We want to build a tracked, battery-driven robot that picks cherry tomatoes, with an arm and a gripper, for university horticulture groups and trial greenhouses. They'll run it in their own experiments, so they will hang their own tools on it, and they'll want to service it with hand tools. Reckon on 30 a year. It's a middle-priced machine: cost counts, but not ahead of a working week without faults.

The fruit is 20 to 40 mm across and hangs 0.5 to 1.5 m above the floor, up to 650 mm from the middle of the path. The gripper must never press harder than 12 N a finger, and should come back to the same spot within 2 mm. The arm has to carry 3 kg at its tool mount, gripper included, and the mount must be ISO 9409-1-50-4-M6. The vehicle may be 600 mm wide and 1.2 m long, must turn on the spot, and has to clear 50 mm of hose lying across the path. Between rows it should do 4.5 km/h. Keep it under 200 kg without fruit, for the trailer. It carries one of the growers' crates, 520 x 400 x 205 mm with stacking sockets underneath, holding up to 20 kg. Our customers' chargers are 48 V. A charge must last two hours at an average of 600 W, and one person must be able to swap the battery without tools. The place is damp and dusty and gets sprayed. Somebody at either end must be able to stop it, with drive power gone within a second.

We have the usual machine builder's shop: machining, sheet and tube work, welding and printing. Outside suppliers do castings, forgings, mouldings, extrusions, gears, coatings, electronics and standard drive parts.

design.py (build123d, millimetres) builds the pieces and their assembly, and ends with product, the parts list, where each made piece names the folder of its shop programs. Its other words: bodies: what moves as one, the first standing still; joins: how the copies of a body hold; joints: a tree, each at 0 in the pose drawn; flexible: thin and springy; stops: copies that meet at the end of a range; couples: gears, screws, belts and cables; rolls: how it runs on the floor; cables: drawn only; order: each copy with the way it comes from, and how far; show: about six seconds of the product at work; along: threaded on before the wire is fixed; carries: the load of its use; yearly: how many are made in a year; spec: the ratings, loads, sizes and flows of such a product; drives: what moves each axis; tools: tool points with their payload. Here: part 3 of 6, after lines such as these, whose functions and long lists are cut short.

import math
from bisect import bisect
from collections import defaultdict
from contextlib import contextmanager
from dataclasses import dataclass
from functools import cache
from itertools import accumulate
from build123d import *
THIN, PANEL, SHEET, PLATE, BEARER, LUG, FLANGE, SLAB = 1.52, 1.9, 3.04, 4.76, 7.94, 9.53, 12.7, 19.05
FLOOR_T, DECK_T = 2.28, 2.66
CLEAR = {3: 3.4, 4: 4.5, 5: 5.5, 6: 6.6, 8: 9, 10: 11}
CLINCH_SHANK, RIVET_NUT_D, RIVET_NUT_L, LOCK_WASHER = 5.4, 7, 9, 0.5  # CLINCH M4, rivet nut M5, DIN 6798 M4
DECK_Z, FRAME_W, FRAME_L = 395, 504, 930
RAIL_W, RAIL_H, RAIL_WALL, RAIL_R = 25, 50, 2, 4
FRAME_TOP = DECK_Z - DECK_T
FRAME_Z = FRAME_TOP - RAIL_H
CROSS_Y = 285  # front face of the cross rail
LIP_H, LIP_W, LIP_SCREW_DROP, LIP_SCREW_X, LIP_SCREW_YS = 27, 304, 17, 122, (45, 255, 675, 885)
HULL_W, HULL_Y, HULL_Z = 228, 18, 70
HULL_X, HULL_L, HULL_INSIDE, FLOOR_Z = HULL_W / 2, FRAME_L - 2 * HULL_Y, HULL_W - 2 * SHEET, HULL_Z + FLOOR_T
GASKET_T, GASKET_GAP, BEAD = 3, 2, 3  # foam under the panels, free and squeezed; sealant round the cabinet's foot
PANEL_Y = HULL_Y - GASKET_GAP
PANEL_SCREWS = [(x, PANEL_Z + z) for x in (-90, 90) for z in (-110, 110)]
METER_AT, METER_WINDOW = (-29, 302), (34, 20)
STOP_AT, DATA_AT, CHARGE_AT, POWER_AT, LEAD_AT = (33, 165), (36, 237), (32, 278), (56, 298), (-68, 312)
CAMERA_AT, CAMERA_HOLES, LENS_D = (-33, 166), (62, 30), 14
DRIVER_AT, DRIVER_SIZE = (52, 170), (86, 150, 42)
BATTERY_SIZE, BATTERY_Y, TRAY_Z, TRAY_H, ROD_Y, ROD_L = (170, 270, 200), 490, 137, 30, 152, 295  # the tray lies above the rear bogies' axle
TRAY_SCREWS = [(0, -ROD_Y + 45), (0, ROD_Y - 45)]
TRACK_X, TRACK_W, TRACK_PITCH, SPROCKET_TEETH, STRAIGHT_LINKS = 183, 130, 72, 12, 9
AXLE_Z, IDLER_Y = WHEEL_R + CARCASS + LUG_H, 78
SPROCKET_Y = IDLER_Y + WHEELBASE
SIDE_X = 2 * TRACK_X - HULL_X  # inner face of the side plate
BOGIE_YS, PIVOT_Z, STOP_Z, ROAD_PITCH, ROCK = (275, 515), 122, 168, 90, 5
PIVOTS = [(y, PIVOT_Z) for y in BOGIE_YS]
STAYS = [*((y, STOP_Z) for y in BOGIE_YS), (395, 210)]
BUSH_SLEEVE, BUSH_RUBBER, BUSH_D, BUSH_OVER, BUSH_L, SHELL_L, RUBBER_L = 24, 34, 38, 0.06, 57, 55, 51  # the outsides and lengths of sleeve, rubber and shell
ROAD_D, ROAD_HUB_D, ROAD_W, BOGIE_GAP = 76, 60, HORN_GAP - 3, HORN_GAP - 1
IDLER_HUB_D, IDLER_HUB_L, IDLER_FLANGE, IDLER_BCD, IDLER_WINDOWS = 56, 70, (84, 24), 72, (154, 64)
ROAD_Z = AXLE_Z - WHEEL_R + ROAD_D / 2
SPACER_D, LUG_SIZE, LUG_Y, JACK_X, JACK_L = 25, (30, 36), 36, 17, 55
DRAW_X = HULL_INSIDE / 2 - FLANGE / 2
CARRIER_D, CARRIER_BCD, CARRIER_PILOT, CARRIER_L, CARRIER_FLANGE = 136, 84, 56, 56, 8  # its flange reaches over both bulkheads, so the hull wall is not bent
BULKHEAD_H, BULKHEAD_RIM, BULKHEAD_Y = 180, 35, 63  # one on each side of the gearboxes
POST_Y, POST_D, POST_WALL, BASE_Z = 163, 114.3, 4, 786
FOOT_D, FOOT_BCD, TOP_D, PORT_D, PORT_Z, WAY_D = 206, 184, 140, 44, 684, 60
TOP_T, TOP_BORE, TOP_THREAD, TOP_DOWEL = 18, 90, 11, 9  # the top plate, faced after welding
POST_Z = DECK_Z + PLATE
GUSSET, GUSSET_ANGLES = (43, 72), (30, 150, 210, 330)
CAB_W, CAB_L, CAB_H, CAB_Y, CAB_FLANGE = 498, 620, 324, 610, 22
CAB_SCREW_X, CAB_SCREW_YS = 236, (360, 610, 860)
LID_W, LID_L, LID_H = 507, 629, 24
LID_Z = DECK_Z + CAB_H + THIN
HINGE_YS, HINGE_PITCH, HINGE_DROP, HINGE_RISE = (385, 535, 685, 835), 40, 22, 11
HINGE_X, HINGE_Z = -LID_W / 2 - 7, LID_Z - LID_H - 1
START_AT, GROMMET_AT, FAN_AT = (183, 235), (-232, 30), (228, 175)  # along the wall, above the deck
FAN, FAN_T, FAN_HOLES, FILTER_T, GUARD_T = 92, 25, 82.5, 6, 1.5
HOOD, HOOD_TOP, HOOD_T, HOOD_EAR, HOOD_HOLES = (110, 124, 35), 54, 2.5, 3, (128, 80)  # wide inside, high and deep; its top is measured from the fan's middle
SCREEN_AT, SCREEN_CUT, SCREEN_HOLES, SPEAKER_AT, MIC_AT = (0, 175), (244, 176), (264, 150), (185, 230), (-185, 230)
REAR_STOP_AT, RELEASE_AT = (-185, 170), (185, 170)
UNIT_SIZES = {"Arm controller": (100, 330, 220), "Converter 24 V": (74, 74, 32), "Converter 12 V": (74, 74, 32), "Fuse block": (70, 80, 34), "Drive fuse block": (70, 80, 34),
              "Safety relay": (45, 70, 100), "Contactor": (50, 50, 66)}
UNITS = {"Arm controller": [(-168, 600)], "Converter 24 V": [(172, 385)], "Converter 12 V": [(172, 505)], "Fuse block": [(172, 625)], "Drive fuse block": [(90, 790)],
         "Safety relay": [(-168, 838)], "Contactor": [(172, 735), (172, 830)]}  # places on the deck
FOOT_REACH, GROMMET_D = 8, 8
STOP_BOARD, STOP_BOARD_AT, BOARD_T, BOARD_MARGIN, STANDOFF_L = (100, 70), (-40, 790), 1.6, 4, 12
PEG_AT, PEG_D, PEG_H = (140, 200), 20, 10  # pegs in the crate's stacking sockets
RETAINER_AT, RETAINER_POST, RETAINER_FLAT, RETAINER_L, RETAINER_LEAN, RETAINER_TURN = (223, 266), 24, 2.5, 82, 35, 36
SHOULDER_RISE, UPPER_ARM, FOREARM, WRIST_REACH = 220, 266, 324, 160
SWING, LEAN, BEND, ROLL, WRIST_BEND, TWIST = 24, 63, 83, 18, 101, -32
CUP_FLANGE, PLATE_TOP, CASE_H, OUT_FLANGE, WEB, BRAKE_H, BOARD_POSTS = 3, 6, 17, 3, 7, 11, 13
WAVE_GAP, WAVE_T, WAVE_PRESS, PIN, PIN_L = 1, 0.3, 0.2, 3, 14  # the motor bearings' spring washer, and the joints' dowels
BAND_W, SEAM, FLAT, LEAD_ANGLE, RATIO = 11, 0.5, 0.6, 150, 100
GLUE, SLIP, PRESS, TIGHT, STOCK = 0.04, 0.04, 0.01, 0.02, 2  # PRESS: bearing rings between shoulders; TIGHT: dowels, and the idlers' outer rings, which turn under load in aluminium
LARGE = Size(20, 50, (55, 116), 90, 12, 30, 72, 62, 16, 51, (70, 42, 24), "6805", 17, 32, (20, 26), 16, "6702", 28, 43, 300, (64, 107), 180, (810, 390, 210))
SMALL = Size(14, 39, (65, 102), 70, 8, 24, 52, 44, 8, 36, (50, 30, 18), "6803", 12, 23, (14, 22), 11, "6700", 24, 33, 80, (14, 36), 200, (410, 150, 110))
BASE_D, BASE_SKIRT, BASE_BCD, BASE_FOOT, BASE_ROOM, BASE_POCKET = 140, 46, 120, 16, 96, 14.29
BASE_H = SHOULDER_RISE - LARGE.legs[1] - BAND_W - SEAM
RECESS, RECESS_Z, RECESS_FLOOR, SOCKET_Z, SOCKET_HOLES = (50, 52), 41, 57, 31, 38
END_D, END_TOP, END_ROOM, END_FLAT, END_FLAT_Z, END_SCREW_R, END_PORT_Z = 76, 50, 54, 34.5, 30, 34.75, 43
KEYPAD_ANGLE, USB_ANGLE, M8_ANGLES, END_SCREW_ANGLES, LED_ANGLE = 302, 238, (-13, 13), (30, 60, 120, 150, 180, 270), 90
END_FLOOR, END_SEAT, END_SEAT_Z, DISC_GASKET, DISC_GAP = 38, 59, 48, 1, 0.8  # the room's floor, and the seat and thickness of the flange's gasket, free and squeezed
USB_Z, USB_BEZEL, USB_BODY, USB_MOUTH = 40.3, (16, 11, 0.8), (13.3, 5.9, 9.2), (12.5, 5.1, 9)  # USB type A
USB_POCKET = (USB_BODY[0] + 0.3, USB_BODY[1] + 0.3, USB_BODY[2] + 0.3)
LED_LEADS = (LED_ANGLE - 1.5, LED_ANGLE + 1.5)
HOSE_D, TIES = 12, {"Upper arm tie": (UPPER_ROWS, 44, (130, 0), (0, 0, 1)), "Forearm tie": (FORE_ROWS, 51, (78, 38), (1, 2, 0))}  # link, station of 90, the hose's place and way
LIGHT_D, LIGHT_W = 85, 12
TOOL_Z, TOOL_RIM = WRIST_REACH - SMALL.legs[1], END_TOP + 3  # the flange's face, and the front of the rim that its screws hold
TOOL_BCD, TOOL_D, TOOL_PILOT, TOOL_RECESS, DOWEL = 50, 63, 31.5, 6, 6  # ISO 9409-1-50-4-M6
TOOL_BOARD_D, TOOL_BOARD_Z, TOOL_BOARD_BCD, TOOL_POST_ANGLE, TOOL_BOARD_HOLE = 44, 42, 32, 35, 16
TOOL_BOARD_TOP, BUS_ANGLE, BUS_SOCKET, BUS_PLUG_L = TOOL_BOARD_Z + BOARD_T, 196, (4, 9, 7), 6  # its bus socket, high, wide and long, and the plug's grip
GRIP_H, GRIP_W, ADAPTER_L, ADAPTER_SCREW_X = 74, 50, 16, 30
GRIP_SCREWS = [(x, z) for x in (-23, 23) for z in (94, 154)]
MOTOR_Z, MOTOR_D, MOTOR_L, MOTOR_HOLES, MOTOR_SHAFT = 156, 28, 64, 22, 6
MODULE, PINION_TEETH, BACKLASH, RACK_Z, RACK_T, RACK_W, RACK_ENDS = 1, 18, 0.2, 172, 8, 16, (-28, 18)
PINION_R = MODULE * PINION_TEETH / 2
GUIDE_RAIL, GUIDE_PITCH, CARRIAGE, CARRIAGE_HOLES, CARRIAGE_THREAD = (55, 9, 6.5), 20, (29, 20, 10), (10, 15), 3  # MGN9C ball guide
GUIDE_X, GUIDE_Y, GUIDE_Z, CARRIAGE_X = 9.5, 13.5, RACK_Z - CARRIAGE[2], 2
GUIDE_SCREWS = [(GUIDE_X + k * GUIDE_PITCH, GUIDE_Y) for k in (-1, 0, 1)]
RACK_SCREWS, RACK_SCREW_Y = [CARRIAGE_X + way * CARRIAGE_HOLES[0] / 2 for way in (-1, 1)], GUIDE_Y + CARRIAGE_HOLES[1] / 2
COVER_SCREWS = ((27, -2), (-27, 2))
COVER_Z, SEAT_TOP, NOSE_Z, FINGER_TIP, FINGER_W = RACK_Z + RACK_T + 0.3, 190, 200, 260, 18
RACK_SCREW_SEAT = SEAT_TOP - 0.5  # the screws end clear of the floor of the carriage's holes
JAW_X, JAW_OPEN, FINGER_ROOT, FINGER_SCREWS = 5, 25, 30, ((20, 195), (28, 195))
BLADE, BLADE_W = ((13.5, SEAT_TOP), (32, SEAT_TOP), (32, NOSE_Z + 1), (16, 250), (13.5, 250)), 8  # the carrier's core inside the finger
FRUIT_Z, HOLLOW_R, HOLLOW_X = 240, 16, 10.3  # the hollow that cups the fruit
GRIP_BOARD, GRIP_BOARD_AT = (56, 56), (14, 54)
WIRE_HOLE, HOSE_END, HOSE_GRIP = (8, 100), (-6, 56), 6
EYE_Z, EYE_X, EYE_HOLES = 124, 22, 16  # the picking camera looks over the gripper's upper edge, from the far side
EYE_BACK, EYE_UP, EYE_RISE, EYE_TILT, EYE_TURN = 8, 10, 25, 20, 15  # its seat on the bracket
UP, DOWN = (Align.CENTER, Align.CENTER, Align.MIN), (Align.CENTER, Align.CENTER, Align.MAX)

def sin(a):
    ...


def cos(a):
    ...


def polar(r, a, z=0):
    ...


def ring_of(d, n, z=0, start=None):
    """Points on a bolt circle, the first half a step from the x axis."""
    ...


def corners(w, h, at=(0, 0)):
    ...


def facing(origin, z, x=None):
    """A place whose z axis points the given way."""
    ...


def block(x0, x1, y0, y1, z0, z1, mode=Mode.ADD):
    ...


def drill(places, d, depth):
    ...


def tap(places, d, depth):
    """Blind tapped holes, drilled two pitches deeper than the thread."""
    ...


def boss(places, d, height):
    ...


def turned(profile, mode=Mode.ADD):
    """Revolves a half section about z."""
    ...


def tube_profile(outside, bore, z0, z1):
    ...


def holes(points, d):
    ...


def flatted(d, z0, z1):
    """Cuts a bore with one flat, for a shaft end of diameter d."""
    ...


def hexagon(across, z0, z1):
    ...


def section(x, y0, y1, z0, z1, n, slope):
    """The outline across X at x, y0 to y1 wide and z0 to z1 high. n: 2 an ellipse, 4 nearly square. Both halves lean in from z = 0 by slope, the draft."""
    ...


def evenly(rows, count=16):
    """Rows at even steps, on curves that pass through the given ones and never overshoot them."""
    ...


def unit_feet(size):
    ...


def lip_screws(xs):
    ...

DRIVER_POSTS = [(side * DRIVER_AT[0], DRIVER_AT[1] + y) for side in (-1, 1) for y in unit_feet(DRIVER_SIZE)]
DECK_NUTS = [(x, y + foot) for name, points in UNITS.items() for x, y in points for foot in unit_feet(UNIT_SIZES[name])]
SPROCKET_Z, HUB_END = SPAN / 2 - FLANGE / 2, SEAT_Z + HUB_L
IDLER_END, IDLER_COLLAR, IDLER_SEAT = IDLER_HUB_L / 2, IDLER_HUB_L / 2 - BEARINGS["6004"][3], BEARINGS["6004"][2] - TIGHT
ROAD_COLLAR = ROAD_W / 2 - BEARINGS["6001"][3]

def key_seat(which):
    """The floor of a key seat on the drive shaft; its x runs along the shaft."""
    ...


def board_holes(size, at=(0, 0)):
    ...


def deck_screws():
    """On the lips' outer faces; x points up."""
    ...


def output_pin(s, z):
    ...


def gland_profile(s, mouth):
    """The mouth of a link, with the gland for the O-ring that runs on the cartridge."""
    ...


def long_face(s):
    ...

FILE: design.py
@cache
def make_hose_tie(name):
    """A band round the link, with an eye for the hose."""
    rows, station, eye, way = TIES[name]
    edges = evenly(rows, 91)[station - 1:station + 2:2]
    eye = facing(((edges[0][0] + edges[1][0]) / 2, *eye), way)

    def band(out):
        return Solid.make_loft([section(x, y0 - out, y1 + out, -half - out, half + out, n, 0.035) for x, y0, y1, half, n in edges])

    with BuildPart() as part:
        add(band(1.6))
        with Locations(eye):
            Cylinder(HOSE_D / 2 + 2.6, 4)
            Cylinder(HOSE_D / 2 + 0.8, 4, mode=Mode.SUBTRACT)
        add(band(0.25), mode=Mode.SUBTRACT)
    return part.part


# ================================================================ arm base and wrist end
def base_profile():
    s, face = LARGE, SHOULDER_RISE - LARGE.legs[1]
    return [(BASE_ROOM, 0, 1), (BASE_D, 0, 1), (BASE_D, BASE_SKIRT), (2 * s.radius, BASE_H - 4), (2 * s.radius, BASE_H, 0.5),
            *((d, face - z, *edge) for d, z, *edge in gland_profile(s, BAND_W + SEAM)), (s.gear_d + 2, face - s.reach), (s.pilot_d, face - s.reach, 0.5), (s.pilot_d, face - s.reach - WEB + 1), (BASE_ROOM, face - s.reach - WEB + 1)]


RECESS_FACE = facing((0, -RECESS_FLOOR, SOCKET_Z), (0, -1, 0), (1, 0, 0))


@cache
def make_arm_base():
    with BuildPart() as part:
        turned(base_profile())
        with BuildSketch(Plane.XY.offset(BASE_FOOT)):
            with PolarLocations(BASE_BCD / 2 + 10, 4, 45):
                SlotCenterToCenter(20, BASE_POCKET)
        extrude(amount=BASE_H, mode=Mode.SUBTRACT)
        drill(ring_of(BASE_BCD, 4, BASE_FOOT), CLEAR[8], BASE_FOOT)
        drill([facing(p, (0, 0, -1)) for p in ring_of(BASE_BCD, 2, start=0)], DOWEL + 0.1, 9)
        drill(ring_of(LARGE.out_bcd, LARGE.out_screws, BASE_H), CLEAR[3], BASE_H)
        drill([polar(LARGE.out_bcd / 2, 270, BASE_H)], PIN + TIGHT, BASE_H)
        with BuildSketch(RECESS_FACE):
            with Locations((0, RECESS_Z - SOCKET_Z)):
                RectangleRounded(*RECESS, 7)
        extrude(amount=20, mode=Mode.SUBTRACT)
        drill([RECESS_FACE], 22, 14)
        tap([RECESS_FACE * Pos(x * SOCKET_HOLES / 2, 0, 0) for x in (-1, 1)], 3, 7)
    return part.part


@cache
def make_base_socket():
    with BuildPart() as part:
        Box(SOCKET_HOLES + 8, 28, 3, align=UP)
        Box(30, 26, 12, align=UP)
        Cylinder(10.5, 12, align=DOWN)
        block(-11, 11, -9, 9, 4, 12, Mode.SUBTRACT)
        drill([(x * SOCKET_HOLES / 2, 0, 3) for x in (-1, 1)], CLEAR[3], 3)
    return part.part


@cache
def make_base_plug():
    with BuildPart() as part:
        block(-16, 16, -14, 14, 12, 42)
        fillet(part.edges().filter_by(Axis.Z), 4)
        block(-10.95, 10.95, -8.95, 8.95, 4, 12)
        block(-20, 20, 14, 17, 16, 24)  # latch bail
        for x in (-20, 16):
            block(x, x + 4, -3, 14, 16, 24)
        boss([facing((-8, 0, 33), (-0.5, -1, 0))], 17, 28)  # gland
    return part.part


END_PROFILE = [*gland_profile(SMALL, BAND_W + SEAM)[::-1], (END_D, BAND_W + SEAM, 0.3), (END_D, END_TOP, 0.5), (END_SEAT, END_TOP, 0.3), (END_SEAT, END_SEAT_Z), (END_ROOM, END_SEAT_Z),
               (END_ROOM, END_FLOOR), (SMALL.pilot_d, END_FLOOR), (SMALL.pilot_d, SMALL.reach, 0.5), (SMALL.out_d + 4, SMALL.reach), (SMALL.out_d + 4, PLATE_TOP + CASE_H + 4), (SMALL.gear_d + 2, PLATE_TOP + CASE_H + 4)]
TOOL_PROFILE = [(0, END_SEAT_Z + DISC_GAP), (END_SEAT - SLIP, END_SEAT_Z + DISC_GAP, 0.3), (END_SEAT - SLIP, END_TOP), (END_D, END_TOP), (END_D, TOOL_RIM, 0.5), (TOOL_D, TOOL_RIM), (TOOL_D, TOOL_Z, 1), (0, TOOL_Z)]
LIGHT_Z = BAND_W + 1
LIGHT_PROFILE = [(END_D + 3, LIGHT_Z), (LIGHT_D, LIGHT_Z, 1.5), (LIGHT_D, LIGHT_Z + LIGHT_W, 2.5), (END_D + 0.1, LIGHT_Z + LIGHT_W), (END_D + 0.1, LIGHT_Z + LIGHT_W - 4), (END_D + 3, LIGHT_Z + LIGHT_W - 4)]


def on_end(angle, r, z):
    """A place on the end body's side; its x runs along the tool axis."""
    return facing(polar(r, angle, z), polar(1, angle), (0, 0, 1))


@cache
def make_end_body():
    with BuildPart() as part:
        turned(END_PROFILE)
        with Locations(*[on_end(a, END_FLAT, END_FLAT_Z) for a in (KEYPAD_ANGLE, USB_ANGLE)]):
            Box(30, 40, 10, align=(Align.MIN, Align.CENTER, Align.MIN), mode=Mode.SUBTRACT)
        with BuildSketch(on_end(USB_ANGLE, END_FLAT, USB_Z)):
            RectangleRounded(*USB_POCKET[:2], 1.6)
        extrude(amount=-USB_POCKET[2], mode=Mode.SUBTRACT)
        drill([on_end(a, END_D / 2, END_PORT_Z) for a in (KEYPAD_ANGLE, LED_ANGLE)], 4.5, 12)
        drill([on_end(a, END_D / 2, END_PORT_Z) for a in M8_ANGLES], 8, 12)
        drill(ring_of(SMALL.out_bcd, SMALL.out_screws, END_TOP), CLEAR[3], END_TOP - SMALL.reach)
        drill([output_pin(SMALL, END_TOP)], PIN + TIGHT, END_TOP - SMALL.reach)
        drill(ring_of(TOOL_BOARD_BCD, 3, END_TOP, TOOL_POST_ANGLE), 3, END_TOP - SMALL.reach)
        tap([polar(END_SCREW_R, a, END_TOP) for a in END_SCREW_ANGLES], 3, 10)
    return part.part


@cache
def make_tool_flange():  # Its recess is blind
    with BuildPart() as part:
        turned(TOOL_PROFILE)
        turned([(0, TOOL_Z - TOOL_RECESS), (TOOL_PILOT, TOOL_Z - TOOL_RECESS), (TOOL_PILOT, TOOL_Z - 0.5), (TOOL_PILOT + 1, TOOL_Z), (0, TOOL_Z)], Mode.SUBTRACT)
        drill(ring_of(TOOL_BCD, 4, TOOL_Z), 6, 12)
        drill([(TOOL_BCD / 2, 0, TOOL_Z)], DOWEL + 0.01, 12)  # H7
        drill([polar(END_SCREW_R, a, TOOL_RIM) for a in END_SCREW_ANGLES], CLEAR[3], TOOL_RIM - END_TOP)
    return part.part


@cache
def make_flange_gasket():  # A whole disc, so that it also shuts the flange's screw holes from below
    with BuildPart() as part:
        Cylinder(END_SEAT / 2 - 0.2, DISC_GASKET, align=UP)
    return part.part


BUS_MOUTH = on_end(BUS_ANGLE, TOOL_BOARD_HOLE / 2 + BUS_PLUG_L, TOOL_BOARD_TOP + BUS_SOCKET[0] / 2)
RIM_SOCKET_Z = TOOL_BOARD_TOP + 1.5


@cache
def make_tool_board():
    """Round board on three posts. The leads come up through its middle, and all its sockets lie on top, where they are plugged with the flange off."""
    high, wide, long = BUS_SOCKET
    with BuildPart() as part:
        turned(tube_profile(TOOL_BOARD_D, TOOL_BOARD_HOLE, TOOL_BOARD_Z, TOOL_BOARD_TOP))
        boss(ring_of(TOOL_BOARD_BCD, 3, END_FLOOR, TOOL_POST_ANGLE), 5.5, TOOL_BOARD_Z - END_FLOOR)
        with Locations(BUS_MOUTH):
            Box(high, wide, long, align=UP)
            Box(high - 1.4, wide - 2, 4, align=UP, mode=Mode.SUBTRACT)
        with Locations(on_end(BUS_ANGLE - 80, TOOL_BOARD_HOLE / 2 + 1, TOOL_BOARD_TOP + 1)):
            Box(2, 8, 8, align=UP)  # bus chip, under its shield
        with Locations(*[on_end(a, TOOL_BOARD_D / 2, RIM_SOCKET_Z) for a in (KEYPAD_ANGLE, USB_ANGLE, LED_ANGLE, *M8_ANGLES)]):
            Box(3, 6, 4, align=DOWN)
        drill(ring_of(TOOL_BOARD_BCD, 3, END_TOP, TOOL_POST_ANGLE), CLEAR[3], END_TOP - END_FLOOR)
    return part.part


@cache
def make_tool_plug():
    high, wide, _ = BUS_SOCKET
    with BuildPart() as part:
        Box(high - 0.2, wide - 0.4, BUS_PLUG_L, align=DOWN)
        Box(high - 1.44, wide - 2.04, 4, align=UP)
    return part.part


@cache
def make_port_seal():  # It fills the port round the light ring's leads
    with BuildPart() as part:
        boss([on_end(LED_ANGLE, END_ROOM / 2 + 1, END_PORT_Z)], 4.5, 8)
        drill([on_end(a, END_D / 2, END_PORT_Z) for a in LED_LEADS], 1, 12)
    return part.part


@cache
def make_light_ring():
    with BuildPart() as part:
        turned(LIGHT_PROFILE)
        block(-1.5, 1.5, 0, END_D / 2 + 2, LIGHT_Z, LIGHT_Z + LIGHT_W, Mode.SUBTRACT)  # way for the strip's lead
    return part.part


@cache
def make_led_strip():
    with BuildPart() as part:
        turned(tube_profile(END_D + 2.4, END_D + 0.04, LIGHT_Z + 2, LIGHT_Z + 7))
    return part.part


@cache
def make_keypad():
    with BuildPart() as part:
        Box(19, 29, 0.8, align=UP)
        with Locations((4, -10.5, 0.8), (4, 10.5, 0.8), (-5, 0, 0.8)):
            Cone(4, 3, 1.4, align=UP)
    return part.part


@cache
def make_usb_socket():
    """Its bezel lies on z = 0."""
    with BuildPart() as part:
        with BuildSketch():
            RectangleRounded(*USB_BEZEL[:2], 2.5)
        extrude(amount=USB_BEZEL[2])
        with BuildSketch():
            RectangleRounded(*USB_BODY[:2], 1.2)
        extrude(amount=-USB_BODY[2])
        with BuildSketch(Plane.XY.offset(USB_BEZEL[2])):
            RectangleRounded(*USB_MOUTH[:2], 0.6)
        extrude(amount=-USB_MOUTH[2], mode=Mode.SUBTRACT)
        block(-5.55, 5.55, 0.1, 1.95, USB_BEZEL[2] - USB_MOUTH[2], 0)  # tongue
    return part.part


@cache
def make_m8_socket():
    with BuildPart() as part:
        turned([(0, -8), (8, -8), (8, 3), (7, 3), (7, 11), (5, 11), (5, 5), (0, 5)])
        hexagon(10, 0, 3)
    return part.part


@cache
def make_m8_plug():
    with BuildPart() as part:
        turned([(0, 5), (4.96, 5), (4.96, 11), (10, 11), (10, 28, 1.5), (0, 28)])
        boss([facing((-10, 0, 22), (1, 0, 0))], 11, 24)
    return part.part


# ================================================================ gripper
def across(x, z, side):
    """A place on the gripper's side, between base and side plate."""
    return facing((x, side * GRIP_W / 2, z), (0, side, 0))

@cache
def make_gripper_adapter():
    with BuildPart() as part:
        Box(GRIP_H, GRIP_W, ADAPTER_L, align=UP)
        turned([(0, -4), (TOOL_PILOT - SLIP, -4, 0.5), (TOOL_PILOT - SLIP, 0), (0, 0)])
        drill(ring_of(TOOL_BCD, 4, ADAPTER_L), 10.5, 7)
        drill(ring_of(TOOL_BCD, 4, ADAPTER_L), CLEAR[6], ADAPTER_L)
        drill([(TOOL_BCD / 2, 0, ADAPTER_L)], DOWEL - TIGHT, ADAPTER_L)
        tap([across(x, ADAPTER_L / 2, side) for x in (-ADAPTER_SCREW_X, ADAPTER_SCREW_X) for side in (-1, 1)], 4, 9)
    return part.part


def rack_lane(grow):
    return PINION_R - MODULE - grow, PINION_R - MODULE + RACK_W + grow


GRIP_BOARD_FACE = facing((0, GRIP_BOARD_AT[0], GRIP_BOARD_AT[1]), (0, -1, 0), (0, 0, 1))
HOSE_FACE = facing((GRIP_H / 2, *HOSE_END), (1, 0, 0), (0, 1, 0))
LEAD_FACE = facing((GRIP_H / 2, 0, ADAPTER_L + 17), (1, 0, 0))  # where the lead from the wrist enters


@cache
def make_gripper_base():
    """Top and bottom wall, the web for the board, and the head that carries the racks' guides."""
    h, w, web, bay = GRIP_H / 2, GRIP_W / 2, GRIP_BOARD_AT[0] + 4, GUIDE_RAIL[0] / 2 - GUIDE_X + 0.5
    with BuildPart() as part:
        block(-h, h, -w, w, ADAPTER_L, COVER_Z)
        block(3 - h, h - 3, -w, w, ADAPTER_L, MOTOR_Z, Mode.SUBTRACT)
        block(-h, h, web, web + 2.5, ADAPTER_L + 6, GRIP_BOARD_AT[1] + GRIP_BOARD[0] / 2 + 2)
        posts = [GRIP_BOARD_FACE * Pos(x, y, 0) for x, y in board_holes(GRIP_BOARD)]
        boss([at * Pos(0, 0, -10) for at in posts], 7, 10)
        drill(posts, 2.3, 10)
        for x, z in GRIP_SCREWS:
            boss([facing((x, -w, z), (0, 1, 0))], 8, GRIP_W)
            block(*sorted((x, math.copysign(h, x))), -w, w, z - 2, z + 2)
        drill([across(x, z, side) for x, z in GRIP_SCREWS for side in (-1, 1)], 2.3, 12)
        for turn in (Pos(), Rot(0, 0, 180)):
            with Locations(turn):
                block(-h, h, rack_lane(0.5)[0], w, RACK_Z - 0.5, COVER_Z, Mode.SUBTRACT)
                block(-bay, h, GUIDE_Y - CARRIAGE[1] / 2 - 0.5, w, GUIDE_Z, COVER_Z, Mode.SUBTRACT)
                drill([(x, y, GUIDE_Z) for x, y in GUIDE_SCREWS], 2.3, 10)
        block(-bay, bay, -w, w, GUIDE_Z, COVER_Z, Mode.SUBTRACT)
        drill([(0, 0, COVER_Z)], 12.3, COVER_Z - MOTOR_Z)
        for way in (-1, 1):
            drill([(way * MOTOR_HOLES / 2, 0, COVER_Z)], 6.4, COVER_Z - MOTOR_Z - 4)
            drill([(way * MOTOR_HOLES / 2, 0, COVER_Z)], CLEAR[3], COVER_Z - MOTOR_Z)
        drill([(x, y, COVER_Z) for x, y in COVER_SCREWS], 2.3, 11)
        drill([LEAD_FACE], SMALL.tube_bore, 3)  # takes the same bush as the wrist's wire tube
        drill([HOSE_FACE], 12.3, 3)
    return part.part


@cache
def make_gripper_plate():
    """x along the tool axis, y the way the fingers open. It serves both sides: the near one passes the hose's wires, and the far one carries the camera."""
    h = GRIP_H / 2
    with BuildPart() as part:
        with BuildSketch():
            Polygon((0, -h), (NOSE_Z - 20, -h), (NOSE_Z, 9 - h), (NOSE_Z, 14 - h), (NOSE_Z - 15, 0), (NOSE_Z, h - 14), (NOSE_Z, h - 9), (NOSE_Z - 20, h), (0, h), align=None)
            holes([(ADAPTER_L / 2, y) for y in (-ADAPTER_SCREW_X, ADAPTER_SCREW_X)], CLEAR[4])
            holes([(z, x) for x, z in GRIP_SCREWS], CLEAR[3])
            holes([(EYE_Z, EYE_X + y * EYE_HOLES / 2) for y in (-1, 1)], CLEAR[3])
            holes([WIRE_HOLE[::-1]], GROMMET_D)
        extrude(amount=SHEET)
    return part.part


@cache
def make_gripper_motor():
    with BuildPart() as part:
        turned([(0, -MOTOR_L), (MOTOR_D - 4, -MOTOR_L), (MOTOR_D - 4, 10 - MOTOR_L), (MOTOR_D, 10 - MOTOR_L), (MOTOR_D, 0), (12, 0), (12, 2), (MOTOR_SHAFT + 0.06, 2),
                (MOTOR_SHAFT + 0.06, -8), (10.1, -8), (10.1, -12.1), (0, -12.1)])
        drill([(x * MOTOR_HOLES / 2, 0, 0) for x in (-1, 1)], 3, 6)
    return part.part


@cache
def make_gripper_motor_shaft():
    tip = RACK_Z + RACK_T - MOTOR_Z
    with BuildPart() as part:
        turned([(0, -12.05), (10, -12.05), (10, -8.05), (MOTOR_SHAFT, -8.05), (MOTOR_SHAFT, tip, 0.3), (0, tip)])
        block(MOTOR_SHAFT / 2 - FLAT, 5, -5, 5, RACK_Z + 0.3 - MOTOR_Z, tip, Mode.SUBTRACT)
    return part.part


PINION_W = RACK_T - 0.6
PINION_BLANK = [(0, 0), (2 * (PINION_R + MODULE), 0), (2 * (PINION_R + MODULE), PINION_W), (0, PINION_W)]


@cache
def make_pinion():  # Involute teeth, 20 degrees
    base, root, tip = PINION_R * cos(20), PINION_R - 1.25 * MODULE, PINION_R + MODULE

    def half_tooth(r):
        roll = math.acos(min(base / r, 1))
        return math.degrees((math.pi * MODULE - BACKLASH) / (4 * PINION_R) + math.tan(math.radians(20)) - math.radians(20) - math.tan(roll) + roll)

    flank = [base + (tip - base) * k / 4 for k in range(5)]
    with BuildPart() as part:
        with BuildSketch():
            with BuildLine():
                for k in range(PINION_TEETH):
                    a, step = k * 360 / PINION_TEETH, 360 / PINION_TEETH
                    for way in (-1, 1):
                        Line(polar(root, a + way * half_tooth(base)), polar(base, a + way * half_tooth(base)))
                        Spline(*[polar(r, a + way * half_tooth(r)) for r in flank])
                    ThreePointArc(polar(tip, a - half_tooth(tip)), polar(tip, a), polar(tip, a + half_tooth(tip)))
                    ThreePointArc(polar(root, a + half_tooth(base)), polar(root, a + step / 2), polar(root, a + step - half_tooth(base)))
            make_face()
        extrude(amount=PINION_W)
        flatted(MOTOR_SHAFT + SLIP, 0, PINION_W)
    return part.part


def rack_gaps():
    """x of each gap on the pitch line; a tooth stands at x = 0."""
    pitch = math.pi * MODULE
    return [(k + 0.5) * pitch for k in range(math.ceil((RACK_ENDS[0] + 1) / pitch), math.floor((RACK_ENDS[1] - 6) / pitch))]


@cache
def make_rack():
    near, far = rack_lane(0)
    half, lean = (math.pi * MODULE + BACKLASH) / 4, math.tan(math.radians(20))
    with BuildPart() as part:
        with BuildSketch():
            with Locations((RACK_ENDS[0], near)):
                Rectangle(RACK_ENDS[1] - RACK_ENDS[0], far - near, align=Align.MIN)
            with Locations(*[(x, PINION_R) for x in rack_gaps()]):
                Polygon((-half - 1.5 * lean, -1.5), (half + 1.5 * lean, -1.5), (half - 1.25 * lean, 1.25), (-half + 1.25 * lean, 1.25), align=None, mode=Mode.SUBTRACT)
            holes([(x, RACK_SCREW_Y) for x in RACK_SCREWS], CLEAR[3])
        extrude(amount=RACK_T)
    return part.part


def guide_section(grow):
    """The rail with its two ball tracks, across the way that it runs."""
    _, w, h = GUIDE_RAIL
    with BuildSketch(Plane.YZ.offset(GUIDE_X), mode=Mode.PRIVATE) as face:
        with Locations((GUIDE_Y, GUIDE_Z)):
            Rectangle(w + 2 * grow, h + grow, align=(Align.CENTER, Align.MIN))
            holes([(way * w / 2, h - 2) for way in (-1, 1)], 1.6 - 2 * grow)
    return face.sketch


@cache
def make_guide_rail():
    length, _, h = GUIDE_RAIL
    with BuildPart() as part:
        extrude(guide_section(0), amount=length / 2, both=True)
        for d, depth in ((6, 3.5), (3.5, h)):
            drill([(x, y, GUIDE_Z + h) for x, y in GUIDE_SCREWS], d, depth)
    return part.part


@cache
def make_guide_carriage():
    length, w, h = CARRIAGE
    with BuildPart() as part:
        with Locations((CARRIAGE_X, GUIDE_Y, RACK_Z)):
            Box(length, w, h - 2, align=DOWN)
            drill(corners(*CARRIAGE_HOLES), 3, CARRIAGE_THREAD)
        extrude(guide_section(0.03), amount=GUIDE_RAIL[0], both=True, mode=Mode.SUBTRACT)
    return part.part


CARRIER_POST = (RACK_SCREWS[0] - 4, RACK_SCREWS[1] + 7, FINGER_W / 2 + 3.5, RACK_SCREW_Y + 3.5)


@cache
def make_rack_cover():  # The ends of its notches stop the fingers
    x0, x1, y0, y1 = CARRIER_POST
    with BuildPart() as part:
        with BuildSketch():
            Rectangle(GRIP_H, GRIP_W - 0.6)
            with PolarLocations(0, 2), Locations((x0 - JAW_X, y0 - 0.4)):
                Rectangle(x1 - x0 + JAW_OPEN, y1 - y0 + 2, align=Align.MIN, mode=Mode.SUBTRACT)
            holes(COVER_SCREWS, CLEAR[3])
        extrude(amount=PANEL)
    return part.part


@cache
def finger_blade():
    with BuildPart(mode=Mode.PRIVATE) as part:
        with BuildSketch(Plane.XZ):
            Polygon(*BLADE, align=None)
        extrude(amount=BLADE_W / 2, both=True)
    return part.part


@cache
def make_finger_carrier():
    x0, x1, y0, y1 = CARRIER_POST
    cheek = FINGER_W / 2
    with BuildPart() as part:
        block(x0, x1, y0, y1, RACK_Z + RACK_T, SEAT_TOP)
        block(JAW_X + 0.5, JAW_X + FINGER_ROOT, -cheek, y1, SEAT_TOP - 4.5, SEAT_TOP)
        block(x1 + 2, JAW_X + FINGER_ROOT, -cheek - 3, cheek + 3, SEAT_TOP - 4.5, NOSE_Z)
        block(0, GRIP_H, -cheek, cheek, SEAT_TOP, NOSE_Z, Mode.SUBTRACT)
        add(finger_blade())
        block(x0, x1, RACK_SCREW_Y - 3.5, y1, RACK_SCREW_SEAT, SEAT_TOP, Mode.SUBTRACT)  # seat for the screws' heads
        drill([(x, RACK_SCREW_Y, SEAT_TOP) for x in RACK_SCREWS], CLEAR[3], 12)
        drill([facing((x, -cheek - 3, z), (0, -1, 0)) for x, z in FINGER_SCREWS], CLEAR[3], FINGER_W + 6)
    return part.part


@cache
def make_finger():
    """A silicone sleeve on the carrier's blade."""
    back = JAW_X + FINGER_ROOT
    with BuildPart() as part:
        with BuildSketch(Plane.XZ) as side:
            Polygon((JAW_X, SEAT_TOP), (back, SEAT_TOP), (back, NOSE_Z + 2), (JAW_X + 12, FINGER_TIP - 4), (JAW_X + 5, FINGER_TIP), (JAW_X, NOSE_Z + 14), align=None)
            fillet(side.vertices().sort_by(Axis.Y)[-2:], 1.5)
            holes(FINGER_SCREWS, 3.2)
        extrude(amount=FINGER_W, both=True)
        with BuildSketch(Plane.YZ):
            Polygon((0, SEAT_TOP), (FINGER_W / 2, SEAT_TOP), (FINGER_W / 2, NOSE_Z + 2), (FINGER_W / 2 - 3, FINGER_TIP), (0, FINGER_TIP), align=None)
            mirror(about=Plane.YZ)
        extrude(amount=GRIP_H, mode=Mode.INTERSECT)
        add(finger_blade(), mode=Mode.SUBTRACT)
        with Locations((HOLLOW_X - HOLLOW_R, 0, FRUIT_Z)):
            Sphere(HOLLOW_R, rotation=(0, 0, 180), mode=Mode.SUBTRACT)
    return part.part


@cache
def make_gripper_board():  # Regulator, controller and bridge for the finger motor
    with BuildPart() as part:
        with BuildSketch():
            Rectangle(*GRIP_BOARD)
            holes(board_holes(GRIP_BOARD), 3.2)
        extrude(amount=BOARD_T)
    return part.part


EYE_SEAT = Pos(-EYE_BACK, EYE_UP, EYE_RISE) * Rot(0, 0, -EYE_TURN) * Rot(0, EYE_TILT, 0)
EYE_SCREWS = [EYE_SEAT * facing((0, y * EYE_HOLES / 2, -3), (0, 0, -1)) for y in (-1, 1)]


@cache
def make_camera_bracket():  # It lifts and tilts the camera, which then sees past the side plate to the fruit between the fingers
    with BuildPart() as part:
        block(-EYE_BACK - 16, 6, -14, EYE_UP + 15, 0, 2 * EYE_RISE)
        split(bisect_by=Plane(EYE_SEAT), keep=Keep.BOTTOM)
        x, y = WIRE_HOLE[1] - EYE_Z, WIRE_HOLE[0] - EYE_X
        block(x - 6, x + 16, y - 6, y + 6, 0, 1.5)  # covers the far plate's hole for wires, and lets the plate's screws pass over it
        drill(EYE_SCREWS, CLEAR[3], 3)
        drill([at * Pos(0, 0, 2 * EYE_RISE) for at in EYE_SCREWS], 7, 2 * EYE_RISE)
        drill([facing((0, y * EYE_HOLES / 2, 0), (0, 0, -1)) for y in (-1, 1)], 2.3, 9)
    return part.part


@cache
def make_picking_camera():
    """It looks along +x."""
    with BuildPart() as part:
        block(-18, 18, -14, 14, 0, 28)
        fillet(part.edges().filter_by(Axis.X), 3)
        boss([facing((18, 0, 14), (1, 0, 0))], 17, 18)
        drill([facing((36, 0, 14), (1, 0, 0))], 12, 1.5)
        drill([facing((0, y * EYE_HOLES / 2, 0), (0, 0, -1)) for y in (-1, 1)], 3, 6)
    return part.part


# ================================================================ where each copy stands, on which body, and in which order it goes in
PLACES, BODIES = defaultdict(list), defaultdict(list, chassis=[])
JOINS, ORDER, JOINTS, COUPLES, DRIVES, STOPS, WHEELS = [], [], [], [], [], [], []
OPEN_STEPS, WAY_OUT = [ORDER], []
X, Y, Z = Vector(1, 0, 0), Vector(0, 1, 0), Vector(0, 0, 1)


def way_of(at, way=Z):
    return (at * Pos(way)).position - at.position


def numbers(v):
    return [round(c, 6) for c in v]


def copy_of(name, body, at):
    PLACES[name].append(at)
    BODIES[body].append(f"{name}-{len(PLACES[name])}")
    return BODIES[body][-1]


def step(copies, way, travel):
    moves = {"path": [numbers(move) for move in (Vector(way) * travel, *WAY_OUT)]} if WAY_OUT else {"from": numbers(way), "travel": travel}
    OPEN_STEPS[-1].append({"put": list(copies), **moves})


@contextmanager
def reached_by(*moves):
    """What is put inside leaves its room by these further moves."""
    WAY_OUT.extend(moves)
    yield
    WAY_OUT.clear()


def put(name, body, at, way=Z, travel=60):
    """One copy, which comes from a direction given in its own frame."""
    copy = copy_of(name, body, at)
    step([copy], way_of(at, way), travel)
    return copy


def put_all(name, body, places, way=Z, travel=40):
    """Copies that don't touch each other: one step for each direction."""
    by_way, copies = defaultdict(list), []
    for at in places:
        copies.append(copy_of(name, body, at))
        by_way[tuple(numbers(way_of(at, way)))].append(copies[-1])
    for direction, some in by_way.items():
        step(some, direction, travel)
    return copies


def put_unit(parts, at, way=Z, travel=60):
    """The parts of one bought unit, as (name, body)."""
    copies = [copy_of(name, body, at) for name, body in parts]
    step(copies, way_of(at, way), travel)
    return copies


def screws(name, body, at, points):
    return put_all(name, body, [at * (p if isinstance(p, Location) else Pos(*p)) for p in points], travel=float(name.rpartition("x")[2]) + 2)


def join(kind, first, *others):
    JOINS.extend([first, other, kind] for other in others)


@contextmanager
def group(name, way, travel):
    """What is put inside is built aside, and then brought in as one."""
    OPEN_STEPS.append([])
    yield
    ORDER.append({"group": name, "steps": OPEN_STEPS.pop()})
    step(["@" + name], way, travel)


def hinge(name, on, moves, at, span=None, **more):
    JOINTS.append({"name": name, "type": "hinge", "on": on, "moves": moves, "at": numbers(at.position), "axis": numbers(way_of(at)), **({"range": span} if span else {}), **more})


def bearing(name, at, shaft_body, seat_body, way):
    return put_unit([(f"Bearing {name} inner", shaft_body), (f"Bearing {name} outer", seat_body)], at, way, 100)


FLIP = Rot(180, 0, 0)
BASE = "chassis"


def crosswise(x, y, z, side=1):
    """z outward on that side, y up."""
    return facing((side * x, y, z), (side, 0, 0), (0, side, 0))


# ---------------------------------------------------------------- hull and frame, welded
floor = put("Hull floor", BASE, Pos(0, 0, HULL_Z))
join("press", floor, *put_all("Standoff M4", BASE, [Pos(x, y, HULL_Z) for x, y in DRIVER_POSTS], -Z))
walls = {side: put("Hull wall", BASE, crosswise(side * (HULL_X - SHEET / 2) - SHEET / 2, 0, 0), side * Z, 20) for side in (-1, 1)}
join("weld", floor, *walls.values())
for name, y, way in (("Front end plate", HULL_Y + PLATE, Z), ("End plate", FRAME_L - HULL_Y, -Z)):
    join("weld", put(name, BASE, facing((0, y, 0), (0, -1, 0), (1, 0, 0)), way, 20), floor, *walls.values())
for way in (-1, 1):
    join("weld", put("Bulkhead", BASE, facing((0, SPROCKET_Y + way * (BULKHEAD_Y + SHEET / 2) + SHEET / 2, 0), -Y, X), Y, 330), floor, *walls.values())
for y, z in PIVOTS:
    join("weld", put("Bogie axle", BASE, crosswise(0, y, z), travel=SIDE_X + HULL_X + 10), *walls.values())
TRAY = Pos(0, BATTERY_Y, TRAY_Z)
for (x, y), turn in zip(TRAY_SCREWS, (0, 180)):
    with group(f"tray bearer {len(PLACES['Tray bearer']) + 1}", Z, 330):
        bearer = put("Tray bearer", BASE, TRAY * Pos(x, y, 0) * Rot(0, 0, turn))
        join("press", bearer, put("Clinch nut", BASE, TRAY * Pos(x, y, -PANEL) * FLIP, travel=10))
    join("weld", bearer, floor, *walls.values())
RAIL_Z = FRAME_Z + RAIL_H / 2
end_rails = [put("End rail", BASE, Pos(0, y, RAIL_Z) * Rot(0, 0, a)) for y, a in ((RAIL_W / 2, 0), (FRAME_L - RAIL_W / 2, 180))]
cross_rail = put("Cross rail", BASE, Pos(0, CROSS_Y + RAIL_W / 2, RAIL_Z))
side_rails = [put("Side rail", BASE, Pos(side * (FRAME_W - RAIL_W) / 2, FRAME_L / 2, RAIL_Z) * Rot(0, 0, 90 * side)) for side in (-1, 1)]
for lengthwise in (*walls.values(), *side_rails):
    join("weld", lengthwise, *end_rails, cross_rail)
join("weld", put("Bearer", BASE, Pos(0, POST_Y, FRAME_TOP - BEARER)), *walls.values(), end_rails[0], cross_rail)
for side, side_rail, end_rail, end_at in zip((-1, 1), side_rails, end_rails, PLACES["End rail"]):
    nuts = [facing((side * FRAME_W / 2, y, DECK_Z - LIP_SCREW_DROP), side * X) for y in LIP_SCREW_YS] + [Pos(side * CAB_SCREW_X, y, FRAME_TOP) for y in CAB_SCREW_YS]
    join("crimp", side_rail, *put_all("Rivet nut", BASE, nuts, travel=15))
    join("crimp", end_rail, *put_all("Rivet nut", BASE, [end_at * at for at in lip_screws((-LIP_SCREW_X, LIP_SCREW_X))], travel=15))


# ---------------------------------------------------------------- running gear
def bogie(side, name, y):
    middle, wheels = crosswise(TRACK_X, y, PIVOT_Z, side), []
    put("Thrust washer", BASE, middle * FLIP * Pos(0, 0, BUSH_L / 2), -Z, 120)
    with group(name, side * X, 120):
        sleeve, rubber, shell = put_unit([("Torsion bush inner", BASE), ("Torsion bush rubber", name), ("Torsion bush outer", name)], middle)
        plates = [put("Bogie plate", name, middle * Pos(0, 0, -BOGIE_GAP / 2 - PLATE), -Z, 15)]
        axles = [middle * Pos(way * side * ROAD_PITCH / 2, ROAD_Z - PIVOT_Z, 0) for way in (-1, 1)]
        for at, which in zip(axles, ("first", "second")):
            wheel = f"{name} {which} wheel"
            with group(wheel, side * X, 40):
                hub = put("Road wheel", wheel, at)
                tyre = put("Tyre", wheel, at, travel=30)
                inner = bearing("6001", at * Pos(0, 0, -ROAD_W / 2), name, wheel, -Z)
                axle = put("Road axle", name, at)
                outer = bearing("6001", at * Pos(0, 0, ROAD_COLLAR), name, wheel, Z)
            join("overmould", tyre, hub)
            join("press", axle, inner[0], outer[0])
            join("press", hub, inner[1], outer[1])
            hinge(wheel, name, wheel, crosswise(side * TRACK_X, at.position.Y, ROAD_Z))
            wheels.append((wheel, tyre))
        plates.append(put("Bogie plate", name, middle * Pos(0, 0, BOGIE_GAP / 2), Z, 15))
        screws("Button screw M6x12", name, Pos(), [at * turn * Pos(0, 0, BOGIE_GAP / 2 + PLATE) for at in axles for turn in (Pos(), FLIP)])
    join("press", shell, *plates)
    # The washers are wider than the plates' bores, and stop the bogie 1.2 to either side.
    put("Thrust washer", BASE, middle * Pos(0, 0, BUSH_L / 2))
    put("Bogie spacer", BASE, middle * Pos(0, 0, BUSH_L / 2 + SHEET))
    hinge(name, BASE, name, crosswise(side * TRACK_X, y, PIVOT_Z), [-ROCK, ROCK], holds_by=[sleeve, rubber])
    return name, plates[0], wheels


def running_gear(side, hand):
    drive, idler, out = f"{hand} track", f"{hand} idler", side * X
    wall = crosswise(HULL_X, SPROCKET_Y, AXLE_Z, side)
    motor = put_unit([("Track gearmotor", BASE), ("Track gearmotor output", drive)], wall * Pos(0, 0, -SHEET), Y, 330)
    with group(f"{hand} final drive", out, 150):
        carrier = put("Bearing carrier", BASE, wall)
        outer = bearing("6005", wall * Pos(0, 0, CARRIER_L - 12), drive, BASE, Z)
        shaft = put("Drive shaft", drive, wall, travel=140)
        inner = bearing("6005", wall, drive, BASE, -Z)
        join("snap", put("Circlip", drive, wall, -Z, 80), shaft)
        put("Key 8x7x50", drive, wall * key_seat("gearbox"), travel=10)
        put("Key 8x7x36", drive, wall * key_seat("sprocket"), travel=10)
    join("press", shaft, inner[0], outer[0])
    join("press", carrier, inner[1], outer[1])
    screws("Cap screw M8x25", BASE, wall, ring_of(CARRIER_BCD, 4, CARRIER_FLANGE))
    with group(f"{hand} sprocket", out, 60):
        sprocket_hub = put("Sprocket hub", drive, wall)
        sprocket = put("Sprocket", drive, wall * Pos(0, 0, SPROCKET_Z), -Z)
    join("weld", sprocket, sprocket_hub)
    put("End washer", drive, wall * Pos(0, 0, HUB_END))
    screws("Cap screw M8x20", drive, wall, [(0, 0, HUB_END + PLATE)])
    hinge(drive, BASE, drive, crosswise(side * TRACK_X, SPROCKET_Y, AXLE_Z))
    # 3.8 N m x 30 x 0.85, and 50 A against 32 at the peak. A turn on the spot with a full crate takes 87 N m at a friction of 0.7, and 121 N m at 1.
    DRIVES.append({"joint": drive, "by": motor, "rated": 95, "peak": 145, "speed": 600, "brake": True})

    middle = crosswise(TRACK_X, IDLER_Y, AXLE_Z, side)
    with group(idler, out, 60):
        hub = put("Idler hub", idler, middle)
        rings = [bearing("6004", middle * Pos(0, 0, -IDLER_END), BASE, idler, -Z)]
        axle = put("Idler axle", BASE, middle, travel=140)
        rings.append(bearing("6004", middle * Pos(0, 0, IDLER_COLLAR), BASE, idler, Z))
        wheel, _ = put_all("Idler", idler, [middle * turn * Pos(0, 0, IDLER_FLANGE[1] / 2) for turn in (Pos(), FLIP)])
        bolts = ring_of(IDLER_BCD, 6, IDLER_FLANGE[1] / 2 + LUG)
        screws("Cap screw M6x55", idler, middle, bolts)
        put_all("Lock nut M6", idler, [middle * FLIP * Pos(*p) for p in bolts], travel=30)
        put_all("Idler spacer", BASE, [middle * turn * Pos(0, 0, IDLER_END) for turn in (Pos(), FLIP)])
    join("press", hub, *[r[1] for r in rings])
    join("press", axle, *[r[0] for r in rings])
    with reached_by(-out * 40, -Y * 150):
        put("Tension block", BASE, facing((side * HULL_INSIDE / 2, IDLER_Y, AXLE_Z), -out, -Y), travel=20)
    screws("Black cap screw M6x30", BASE, facing((side * DRAW_X, HULL_Y, AXLE_Z), -Y), [Pos()])
    # Draw screw and jack screw slide the axle along its slots, and the bolt through it then clamps both its ends; all three are turned from outside. It stands as set, without a joint
    hinge(idler, BASE, idler, crosswise(side * TRACK_X, IDLER_Y, AXLE_Z))

    bogies = [bogie(side, f"{hand} {which} bogie", y) for which, y in zip(("front", "rear"), BOGIE_YS)]
    stays = put_all("Stay", BASE, [crosswise(HULL_X, y, z, side) for y, z in STAYS], travel=140)
    STOPS.extend({"joint": name, "at": a, "between": [plate, stay]} for (name, plate, _), stay in zip(bogies, stays) for a in (-ROCK, ROCK))
    with reached_by(Y * 60, Z * 330):
        screws("Cap screw M8x20", BASE, Pos(), [crosswise(HULL_X - SHEET, y, z, side) * FLIP for y, z in STAYS])
    track = copy_of("Track", BASE, Pos(side * TRACK_X, IDLER_Y, AXLE_Z))
    OPEN_STEPS[-1].append({"put": [track], "in_place": "wound"})
    COUPLES.append({"follows": idler, "drive": drive, "between": [wheel, sprocket], "belt": track})
    COUPLES.extend({"follows": name, "drive": drive, "between": [tyre, sprocket], "belt": track} for _, _, wheels in bogies for name, tyre in wheels)
    WHEELS.append([drive, sprocket])

    lug = facing((side * SIDE_X, IDLER_Y + LUG_Y, AXLE_Z), Y, -out)
    with group(f"{hand} side plate", out, 60):
        plate = put("Side plate", BASE, crosswise(side * (SIDE_X + PLATE / 2) - PLATE / 2, 0, 0))
        join("weld", plate, put("Tension lug", BASE, lug, X, 20))
        with group(f"{hand} jack screw", Y, 40):
            put("Hex bolt M8x55", BASE, lug * Pos(JACK_X, 0, SPACER_D / 2 - LUG_Y + JACK_L))
            put("Nut M8", BASE, lug * Pos(JACK_X, 0, LUG), -Z, 40)
    screws("Button screw M8x20", BASE, Pos(), [crosswise(SIDE_X + PLATE, y, z, side) for y, z in PIVOTS + STAYS])
    put("Slot cover", BASE, crosswise(SIDE_X + PLATE, IDLER_Y, AXLE_Z, side))
    screws("Hex bolt M10x160", BASE, crosswise(SIDE_X + PLATE + SHEET, IDLER_Y, AXLE_Z, side), [Pos()])


running_gear(-1, "left")
running_gear(1, "right")


# ---------------------------------------------------------------- in the hull
def fit_unit(name, at, size, lift=330):
    put(name, BASE, at, travel=lift)
    screws("Button screw M4x8", BASE, at, [(0, y, 2) for y in unit_feet(size)])


def fit_in_panel(name, d, at, thickness):
    copy = put(name, BASE, at)
    put(f"Panel nut M{d}", BASE, at * Pos(0, 0, -thickness - 3), -Z, 45)
    return copy


with reached_by(Z * 60, Y * 260, Z * 300):
    for side in (-1, 1):
        fit_unit("Track driver", Pos(side * DRIVER_AT[0], DRIVER_AT[1], HULL_Z + STANDOFF_L), DRIVER_SIZE, 8)
put("Battery tray", BASE, TRAY, travel=330)
screws("Button screw M4x8", BASE, TRAY, [(x, y, THIN) for x, y in TRAY_SCREWS])
for y in (-ROD_Y, ROD_Y):
    with group(f"tie rod {len(PLACES['Tie rod']) + 1}", Z, 330):
        put("Tie rod", BASE, Pos(0, BATTERY_Y + y, HULL_Z - 10 + ROD_L))
        put("Nut M6", BASE, Pos(0, BATTERY_Y + y, FLOOR_Z), -Z, 20)
    put("Lock nut M6", BASE, Pos(0, BATTERY_Y + y, HULL_Z) * FLIP, travel=20)
FRONT_PANEL, REAR_PANEL = facing((0, PANEL_Y, 0), (0, -1, 0), (1, 0, 0)), facing((0, FRAME_L - PANEL_Y, 0), (0, 1, 0), (-1, 0, 0))
for name, at in (("Switch panel", FRONT_PANEL), ("Rear panel", REAR_PANEL)):
    put("Panel gasket", BASE, at * Pos(0, 0, -(GASKET_T + GASKET_GAP) / 2), travel=20)
    with group(name.lower(), way_of(at), 60):
        put(name, BASE, at)
        put("Travel camera", BASE, at * Pos(*CAMERA_AT), -Z)
        screws("Button screw M3x8", BASE, at, [(x, y, PANEL) for x, y in corners(*CAMERA_HOLES, CAMERA_AT)])
        if at is FRONT_PANEL:
            put("Voltmeter", BASE, at * Pos(*METER_AT), -Z)
            screws("Black screw M3x8", BASE, at, [(METER_AT[0] + x, METER_AT[1], PANEL) for x in (-23, 23)])
            for fitting, d, point in (("Stop button", 22, STOP_AT), ("Data socket", 16, DATA_AT), ("Charging socket", 12, CHARGE_AT), ("Power switch", 12, POWER_AT), ("Lead gland", 12, LEAD_AT)):
                fit_in_panel(fitting, d, at * Pos(*point, PANEL), PANEL)
    screws("Black screw M4x10", BASE, at, [(x, y, PANEL) for x, y in PANEL_SCREWS])

# ---------------------------------------------------------------- deck, pedestal and cabinet
DECK, FOOT = Pos(0, 0, DECK_Z), Pos(0, POST_Y, DECK_Z)
STOP_BOARD_FACE = Pos(*STOP_BOARD_AT, FRAME_TOP + STANDOFF_L)
with group("deck", Z, 60):
    deck = put("Deck", BASE, DECK)
    join("press", deck, *put_all("Standoff", BASE, [Pos(x, y, FRAME_TOP) for x, y in board_holes(STOP_BOARD, STOP_BOARD_AT)], -Z))
    join("press", deck, *put_all("Clinch nut", BASE, [Pos(x, y, FRAME_TOP) * FLIP for x, y in DECK_NUTS], travel=10))
    put("Edge strip", BASE, DECK * Pos(0, BATTERY_Y, 0), travel=15)
screws("Button screw M5x16", BASE, DECK, deck_screws())
for at in deck_screws():
    with reached_by(way_of(at) * 40):
        put("Deck shim", BASE, DECK * at * Pos(0, 0, -DECK_T), -X, 20)
with group("pedestal", Z, 30):
    foot = put("Pedestal foot", BASE, FOOT)
    post = put("Pedestal tube", BASE, Pos(0, POST_Y, POST_Z))
    gussets = [put("Gusset", BASE, Pos(0, POST_Y, POST_Z) * Rot(0, 0, a) * Pos(POST_D / 2, PLATE / 2, 0) * Rot(90, 0, 0), X, 50) for a in GUSSET_ANGLES]
    top = put("Pedestal top", BASE, Pos(0, POST_Y, BASE_Z - TOP_T))
join("weld", post, foot, top, *gussets)
join("weld", foot, *gussets)
put("Port grommet", BASE, Pos(0, POST_Y, PORT_Z), -Y, 20)
screws("Cap screw M8x16", BASE, FOOT, ring_of(FOOT_BCD, 6, PLATE, start=0))
join("press", top, *put_all("Dowel 6x16", BASE, [Pos(x, POST_Y + y, BASE_Z - TOP_DOWEL) for x, y, _ in ring_of(BASE_BCD, 2, start=0)]))


def wall_place(outward):
    reach = CAB_W / 2 if outward.X else CAB_L / 2
    return facing(Vector(0, CAB_Y, DECK_Z) + outward * reach, outward, Z.cross(outward))


FRONT_WALL, BACK_WALL, RIGHT_WALL, LEFT_WALL = (wall_place(v) for v in (-Y, Y, X, -X))
HINGES = [Pos(HINGE_X, y, HINGE_Z) for y in HINGE_YS]
HINGE_SCREWS = [facing((-CAB_W / 2, y + d, HINGE_Z - HINGE_DROP), (-1, 0, 0)) for y in HINGE_YS for d in (-HINGE_PITCH / 2, HINGE_PITCH / 2)]
with group("cabinet", Z, 40):
    front = put("Cabinet front", BASE, FRONT_WALL)
    sides = [put("Cabinet right", BASE, RIGHT_WALL), put("Cabinet left", BASE, LEFT_WALL)]
    back = put("Cabinet back", BASE, BACK_WALL)
    join("press", sides[1], *put_all("Clinch nut", BASE, [at * FLIP * Pos(0, 0, THIN) for at in HINGE_SCREWS], travel=10))
    for wall, at in zip(sides, (RIGHT_WALL, LEFT_WALL)):
        join("press", wall, *put_all("Clinch nut", BASE, [at * Pos(x, y, -THIN) * FLIP for x, y in corners(*HOOD_HOLES, FAN_AT)], travel=10))
put("Grommet", BASE, FRONT_WALL * Pos(*GROMMET_AT), travel=10)
join("weld", front, *sides)
join("weld", back, *sides)
put_all("Button screw M5x12", BASE, [DECK * Pos(side * CAB_SCREW_X, y, THIN) for side in (-1, 1) for y in CAB_SCREW_YS], travel=CAB_H + 20)
bead = copy_of("Cabinet seal", BASE, DECK * Pos(0, CAB_Y, 0))
ORDER.append({"put": [bead], "in_place": "poured"})
join("glue", bead, deck, front, back, *sides)
for at in (RIGHT_WALL * Pos(*FAN_AT), LEFT_WALL * Pos(*FAN_AT)):  # The left fan blows in, the right one out
    put("Fan filter", BASE, at)
    screws("Black screw M4x40", BASE, at, [(x, y, FILTER_T) for x, y in corners(FAN_HOLES, FAN_HOLES)])
    with reached_by(Z * 220):
        put("Fan", BASE, at * Pos(0, 0, -THIN), -Z, 40)
        put("Fan guard", BASE, at * Pos(0, 0, -THIN - FAN_T), -Z, 15)
        put_all("Lock nut M4", BASE, [at * Pos(x, y, -THIN - FAN_T - GUARD_T) * FLIP for x, y in corners(FAN_HOLES, FAN_HOLES)], travel=15)
    put("Fan hood", BASE, at)
    screws("Button screw M4x8", BASE, at, [(x, y, HOOD_EAR) for x, y in corners(*HOOD_HOLES)])
put("Panel computer", BASE, BACK_WALL * Pos(*SCREEN_AT))
with reached_by(-Y * 50, Z * 250):
    screws("Button screw M4x6", BASE, BACK_WALL, [Pos(x, y, -THIN) * FLIP for x, y in corners(*SCREEN_HOLES, SCREEN_AT)])
fit_in_panel("Stop button", 22, BACK_WALL * Pos(*REAR_STOP_AT), THIN)
fit_in_panel("Release button", 19, BACK_WALL * Pos(*RELEASE_AT), THIN)
fit_in_panel("Speaker", 22, BACK_WALL * Pos(*SPEAKER_AT), THIN)
fit_in_panel("Microphone", 12, BACK_WALL * Pos(*MIC_AT), THIN)
put_unit([("Start button", BASE), ("Start button cap", BASE)], FRONT_WALL * Pos(*START_AT))
put("Panel nut M19", BASE, FRONT_WALL * Pos(*START_AT, -THIN - 3), -Z, 45)
for name, points in UNITS.items():
    for point in points:
        fit_unit(name, Pos(*point, DECK_Z), UNIT_SIZES[name])
put("Stop board", BASE, STOP_BOARD_FACE)
screws("Button screw M3x8", BASE, STOP_BOARD_FACE, [(x, y, BOARD_T) for x, y in board_holes(STOP_BOARD)])
BATTERY_TOP = THIN + BATTERY_SIZE[2]
put("Battery", BASE, TRAY * Pos(0, 0, THIN), travel=660)
put("Hold-down", BASE, TRAY * Pos(0, 0, BATTERY_TOP))
put_all("Wing nut", BASE, [TRAY * Pos(0, y, BATTERY_TOP + PLATE) for y in (-ROD_Y, ROD_Y)])

LID = Pos(0, CAB_Y, LID_Z)

with group("lid", Z, 60):
    lid = put("Lid", "lid", LID)
    join("weld", lid, put("Lid lip", "lid", LID * Pos(0, 0, -LID_H - THIN), -Z, 20))
    pegs = [LID * Pos(x, y, 0) for x, y in corners(2 * PEG_AT[0], 2 * PEG_AT[1])]
    put_all("Crate peg", "lid", pegs)
    screws("Button screw M4x10", "lid", Pos(), [at * FLIP * Pos(0, 0, THIN) for at in pegs])
    leaves = [put_unit([("Hinge fixed leaf", BASE), ("Hinge moving leaf", "lid")], at, -X, 20) for at in HINGES]
    with reached_by(X * 20, -Z * 40):
        screws("Button screw M4x6", "lid", Pos(), [facing((THIN - LID_W / 2, y + d, HINGE_Z + HINGE_RISE), (1, 0, 0)) for y in HINGE_YS for d in (-HINGE_PITCH / 2, HINGE_PITCH / 2)])
    for x, y in corners(2 * RETAINER_AT[0], 2 * RETAINER_AT[1]):
        lean = Vector(-math.copysign(cos(RETAINER_TURN), x), -math.copysign(sin(RETAINER_TURN), y), 0)
        way = math.copysign(1, Z.cross(lean).Y * y)
        stem = LID * facing((x, y, 0), Z, lean * way)
        put("Retainer post", "lid", stem)
        screws("Button screw M4x8", "lid", stem * FLIP, [(0, 0, THIN)])
        pivot = stem * facing((0, RETAINER_FLAT, RETAINER_POST), Y, (way * sin(RETAINER_LEAN), 0, cos(RETAINER_LEAN)))
        put("Lock washer", "lid", pivot, travel=10)
        put("Retainer", "lid", pivot * Pos(0, 0, LOCK_WASHER), travel=10)
        screws("Cap screw M4x16", "lid", pivot, [(0, 0, LOCK_WASHER + SHEET)])
        put("Lock nut M4", "lid", pivot * FLIP * Pos(0, 0, 2 * RETAINER_FLAT), travel=10)
screws("Button screw M4x10", BASE, Pos(), [at * Pos(0, 0, 5) for at in HINGE_SCREWS])
hinge("lid", BASE, "lid", facing((HINGE_X, CAB_Y, HINGE_Z), -Y), [0, 90], holds_by=leaves[0])
STOPS.append({"joint": "lid", "at": 90, "between": leaves[0]})

# ---------------------------------------------------------------- arm
ARM_BASE = Pos(0, POST_Y, BASE_Z)
SHOULDER = ARM_BASE * Pos(0, 0, SHOULDER_RISE) * Rot(0, 0, 180 + SWING)
UPPER = SHOULDER * Rot(90 - LEAN, 0, 0) * Rot(0, 0, 90) * FLIP
ELBOW = SHOULDER * Rot(90 - LEAN, 0, 0) * Pos(0, UPPER_ARM, 0) * Rot(90 - BEND, 0, 0)
FORE = ELBOW * Rot(0, 0, -ROLL) * Rot(0, 90, 0)
WRIST = FORE * Pos(FOREARM, 0, 0) * Rot(0, -WRIST_BEND, 0) * facing((0, 0, 0), -X, Y)
END = WRIST * long_face(SMALL) * Rot(0, 0, TWIST)
TOOL = END * Pos(0, 0, TOOL_Z)
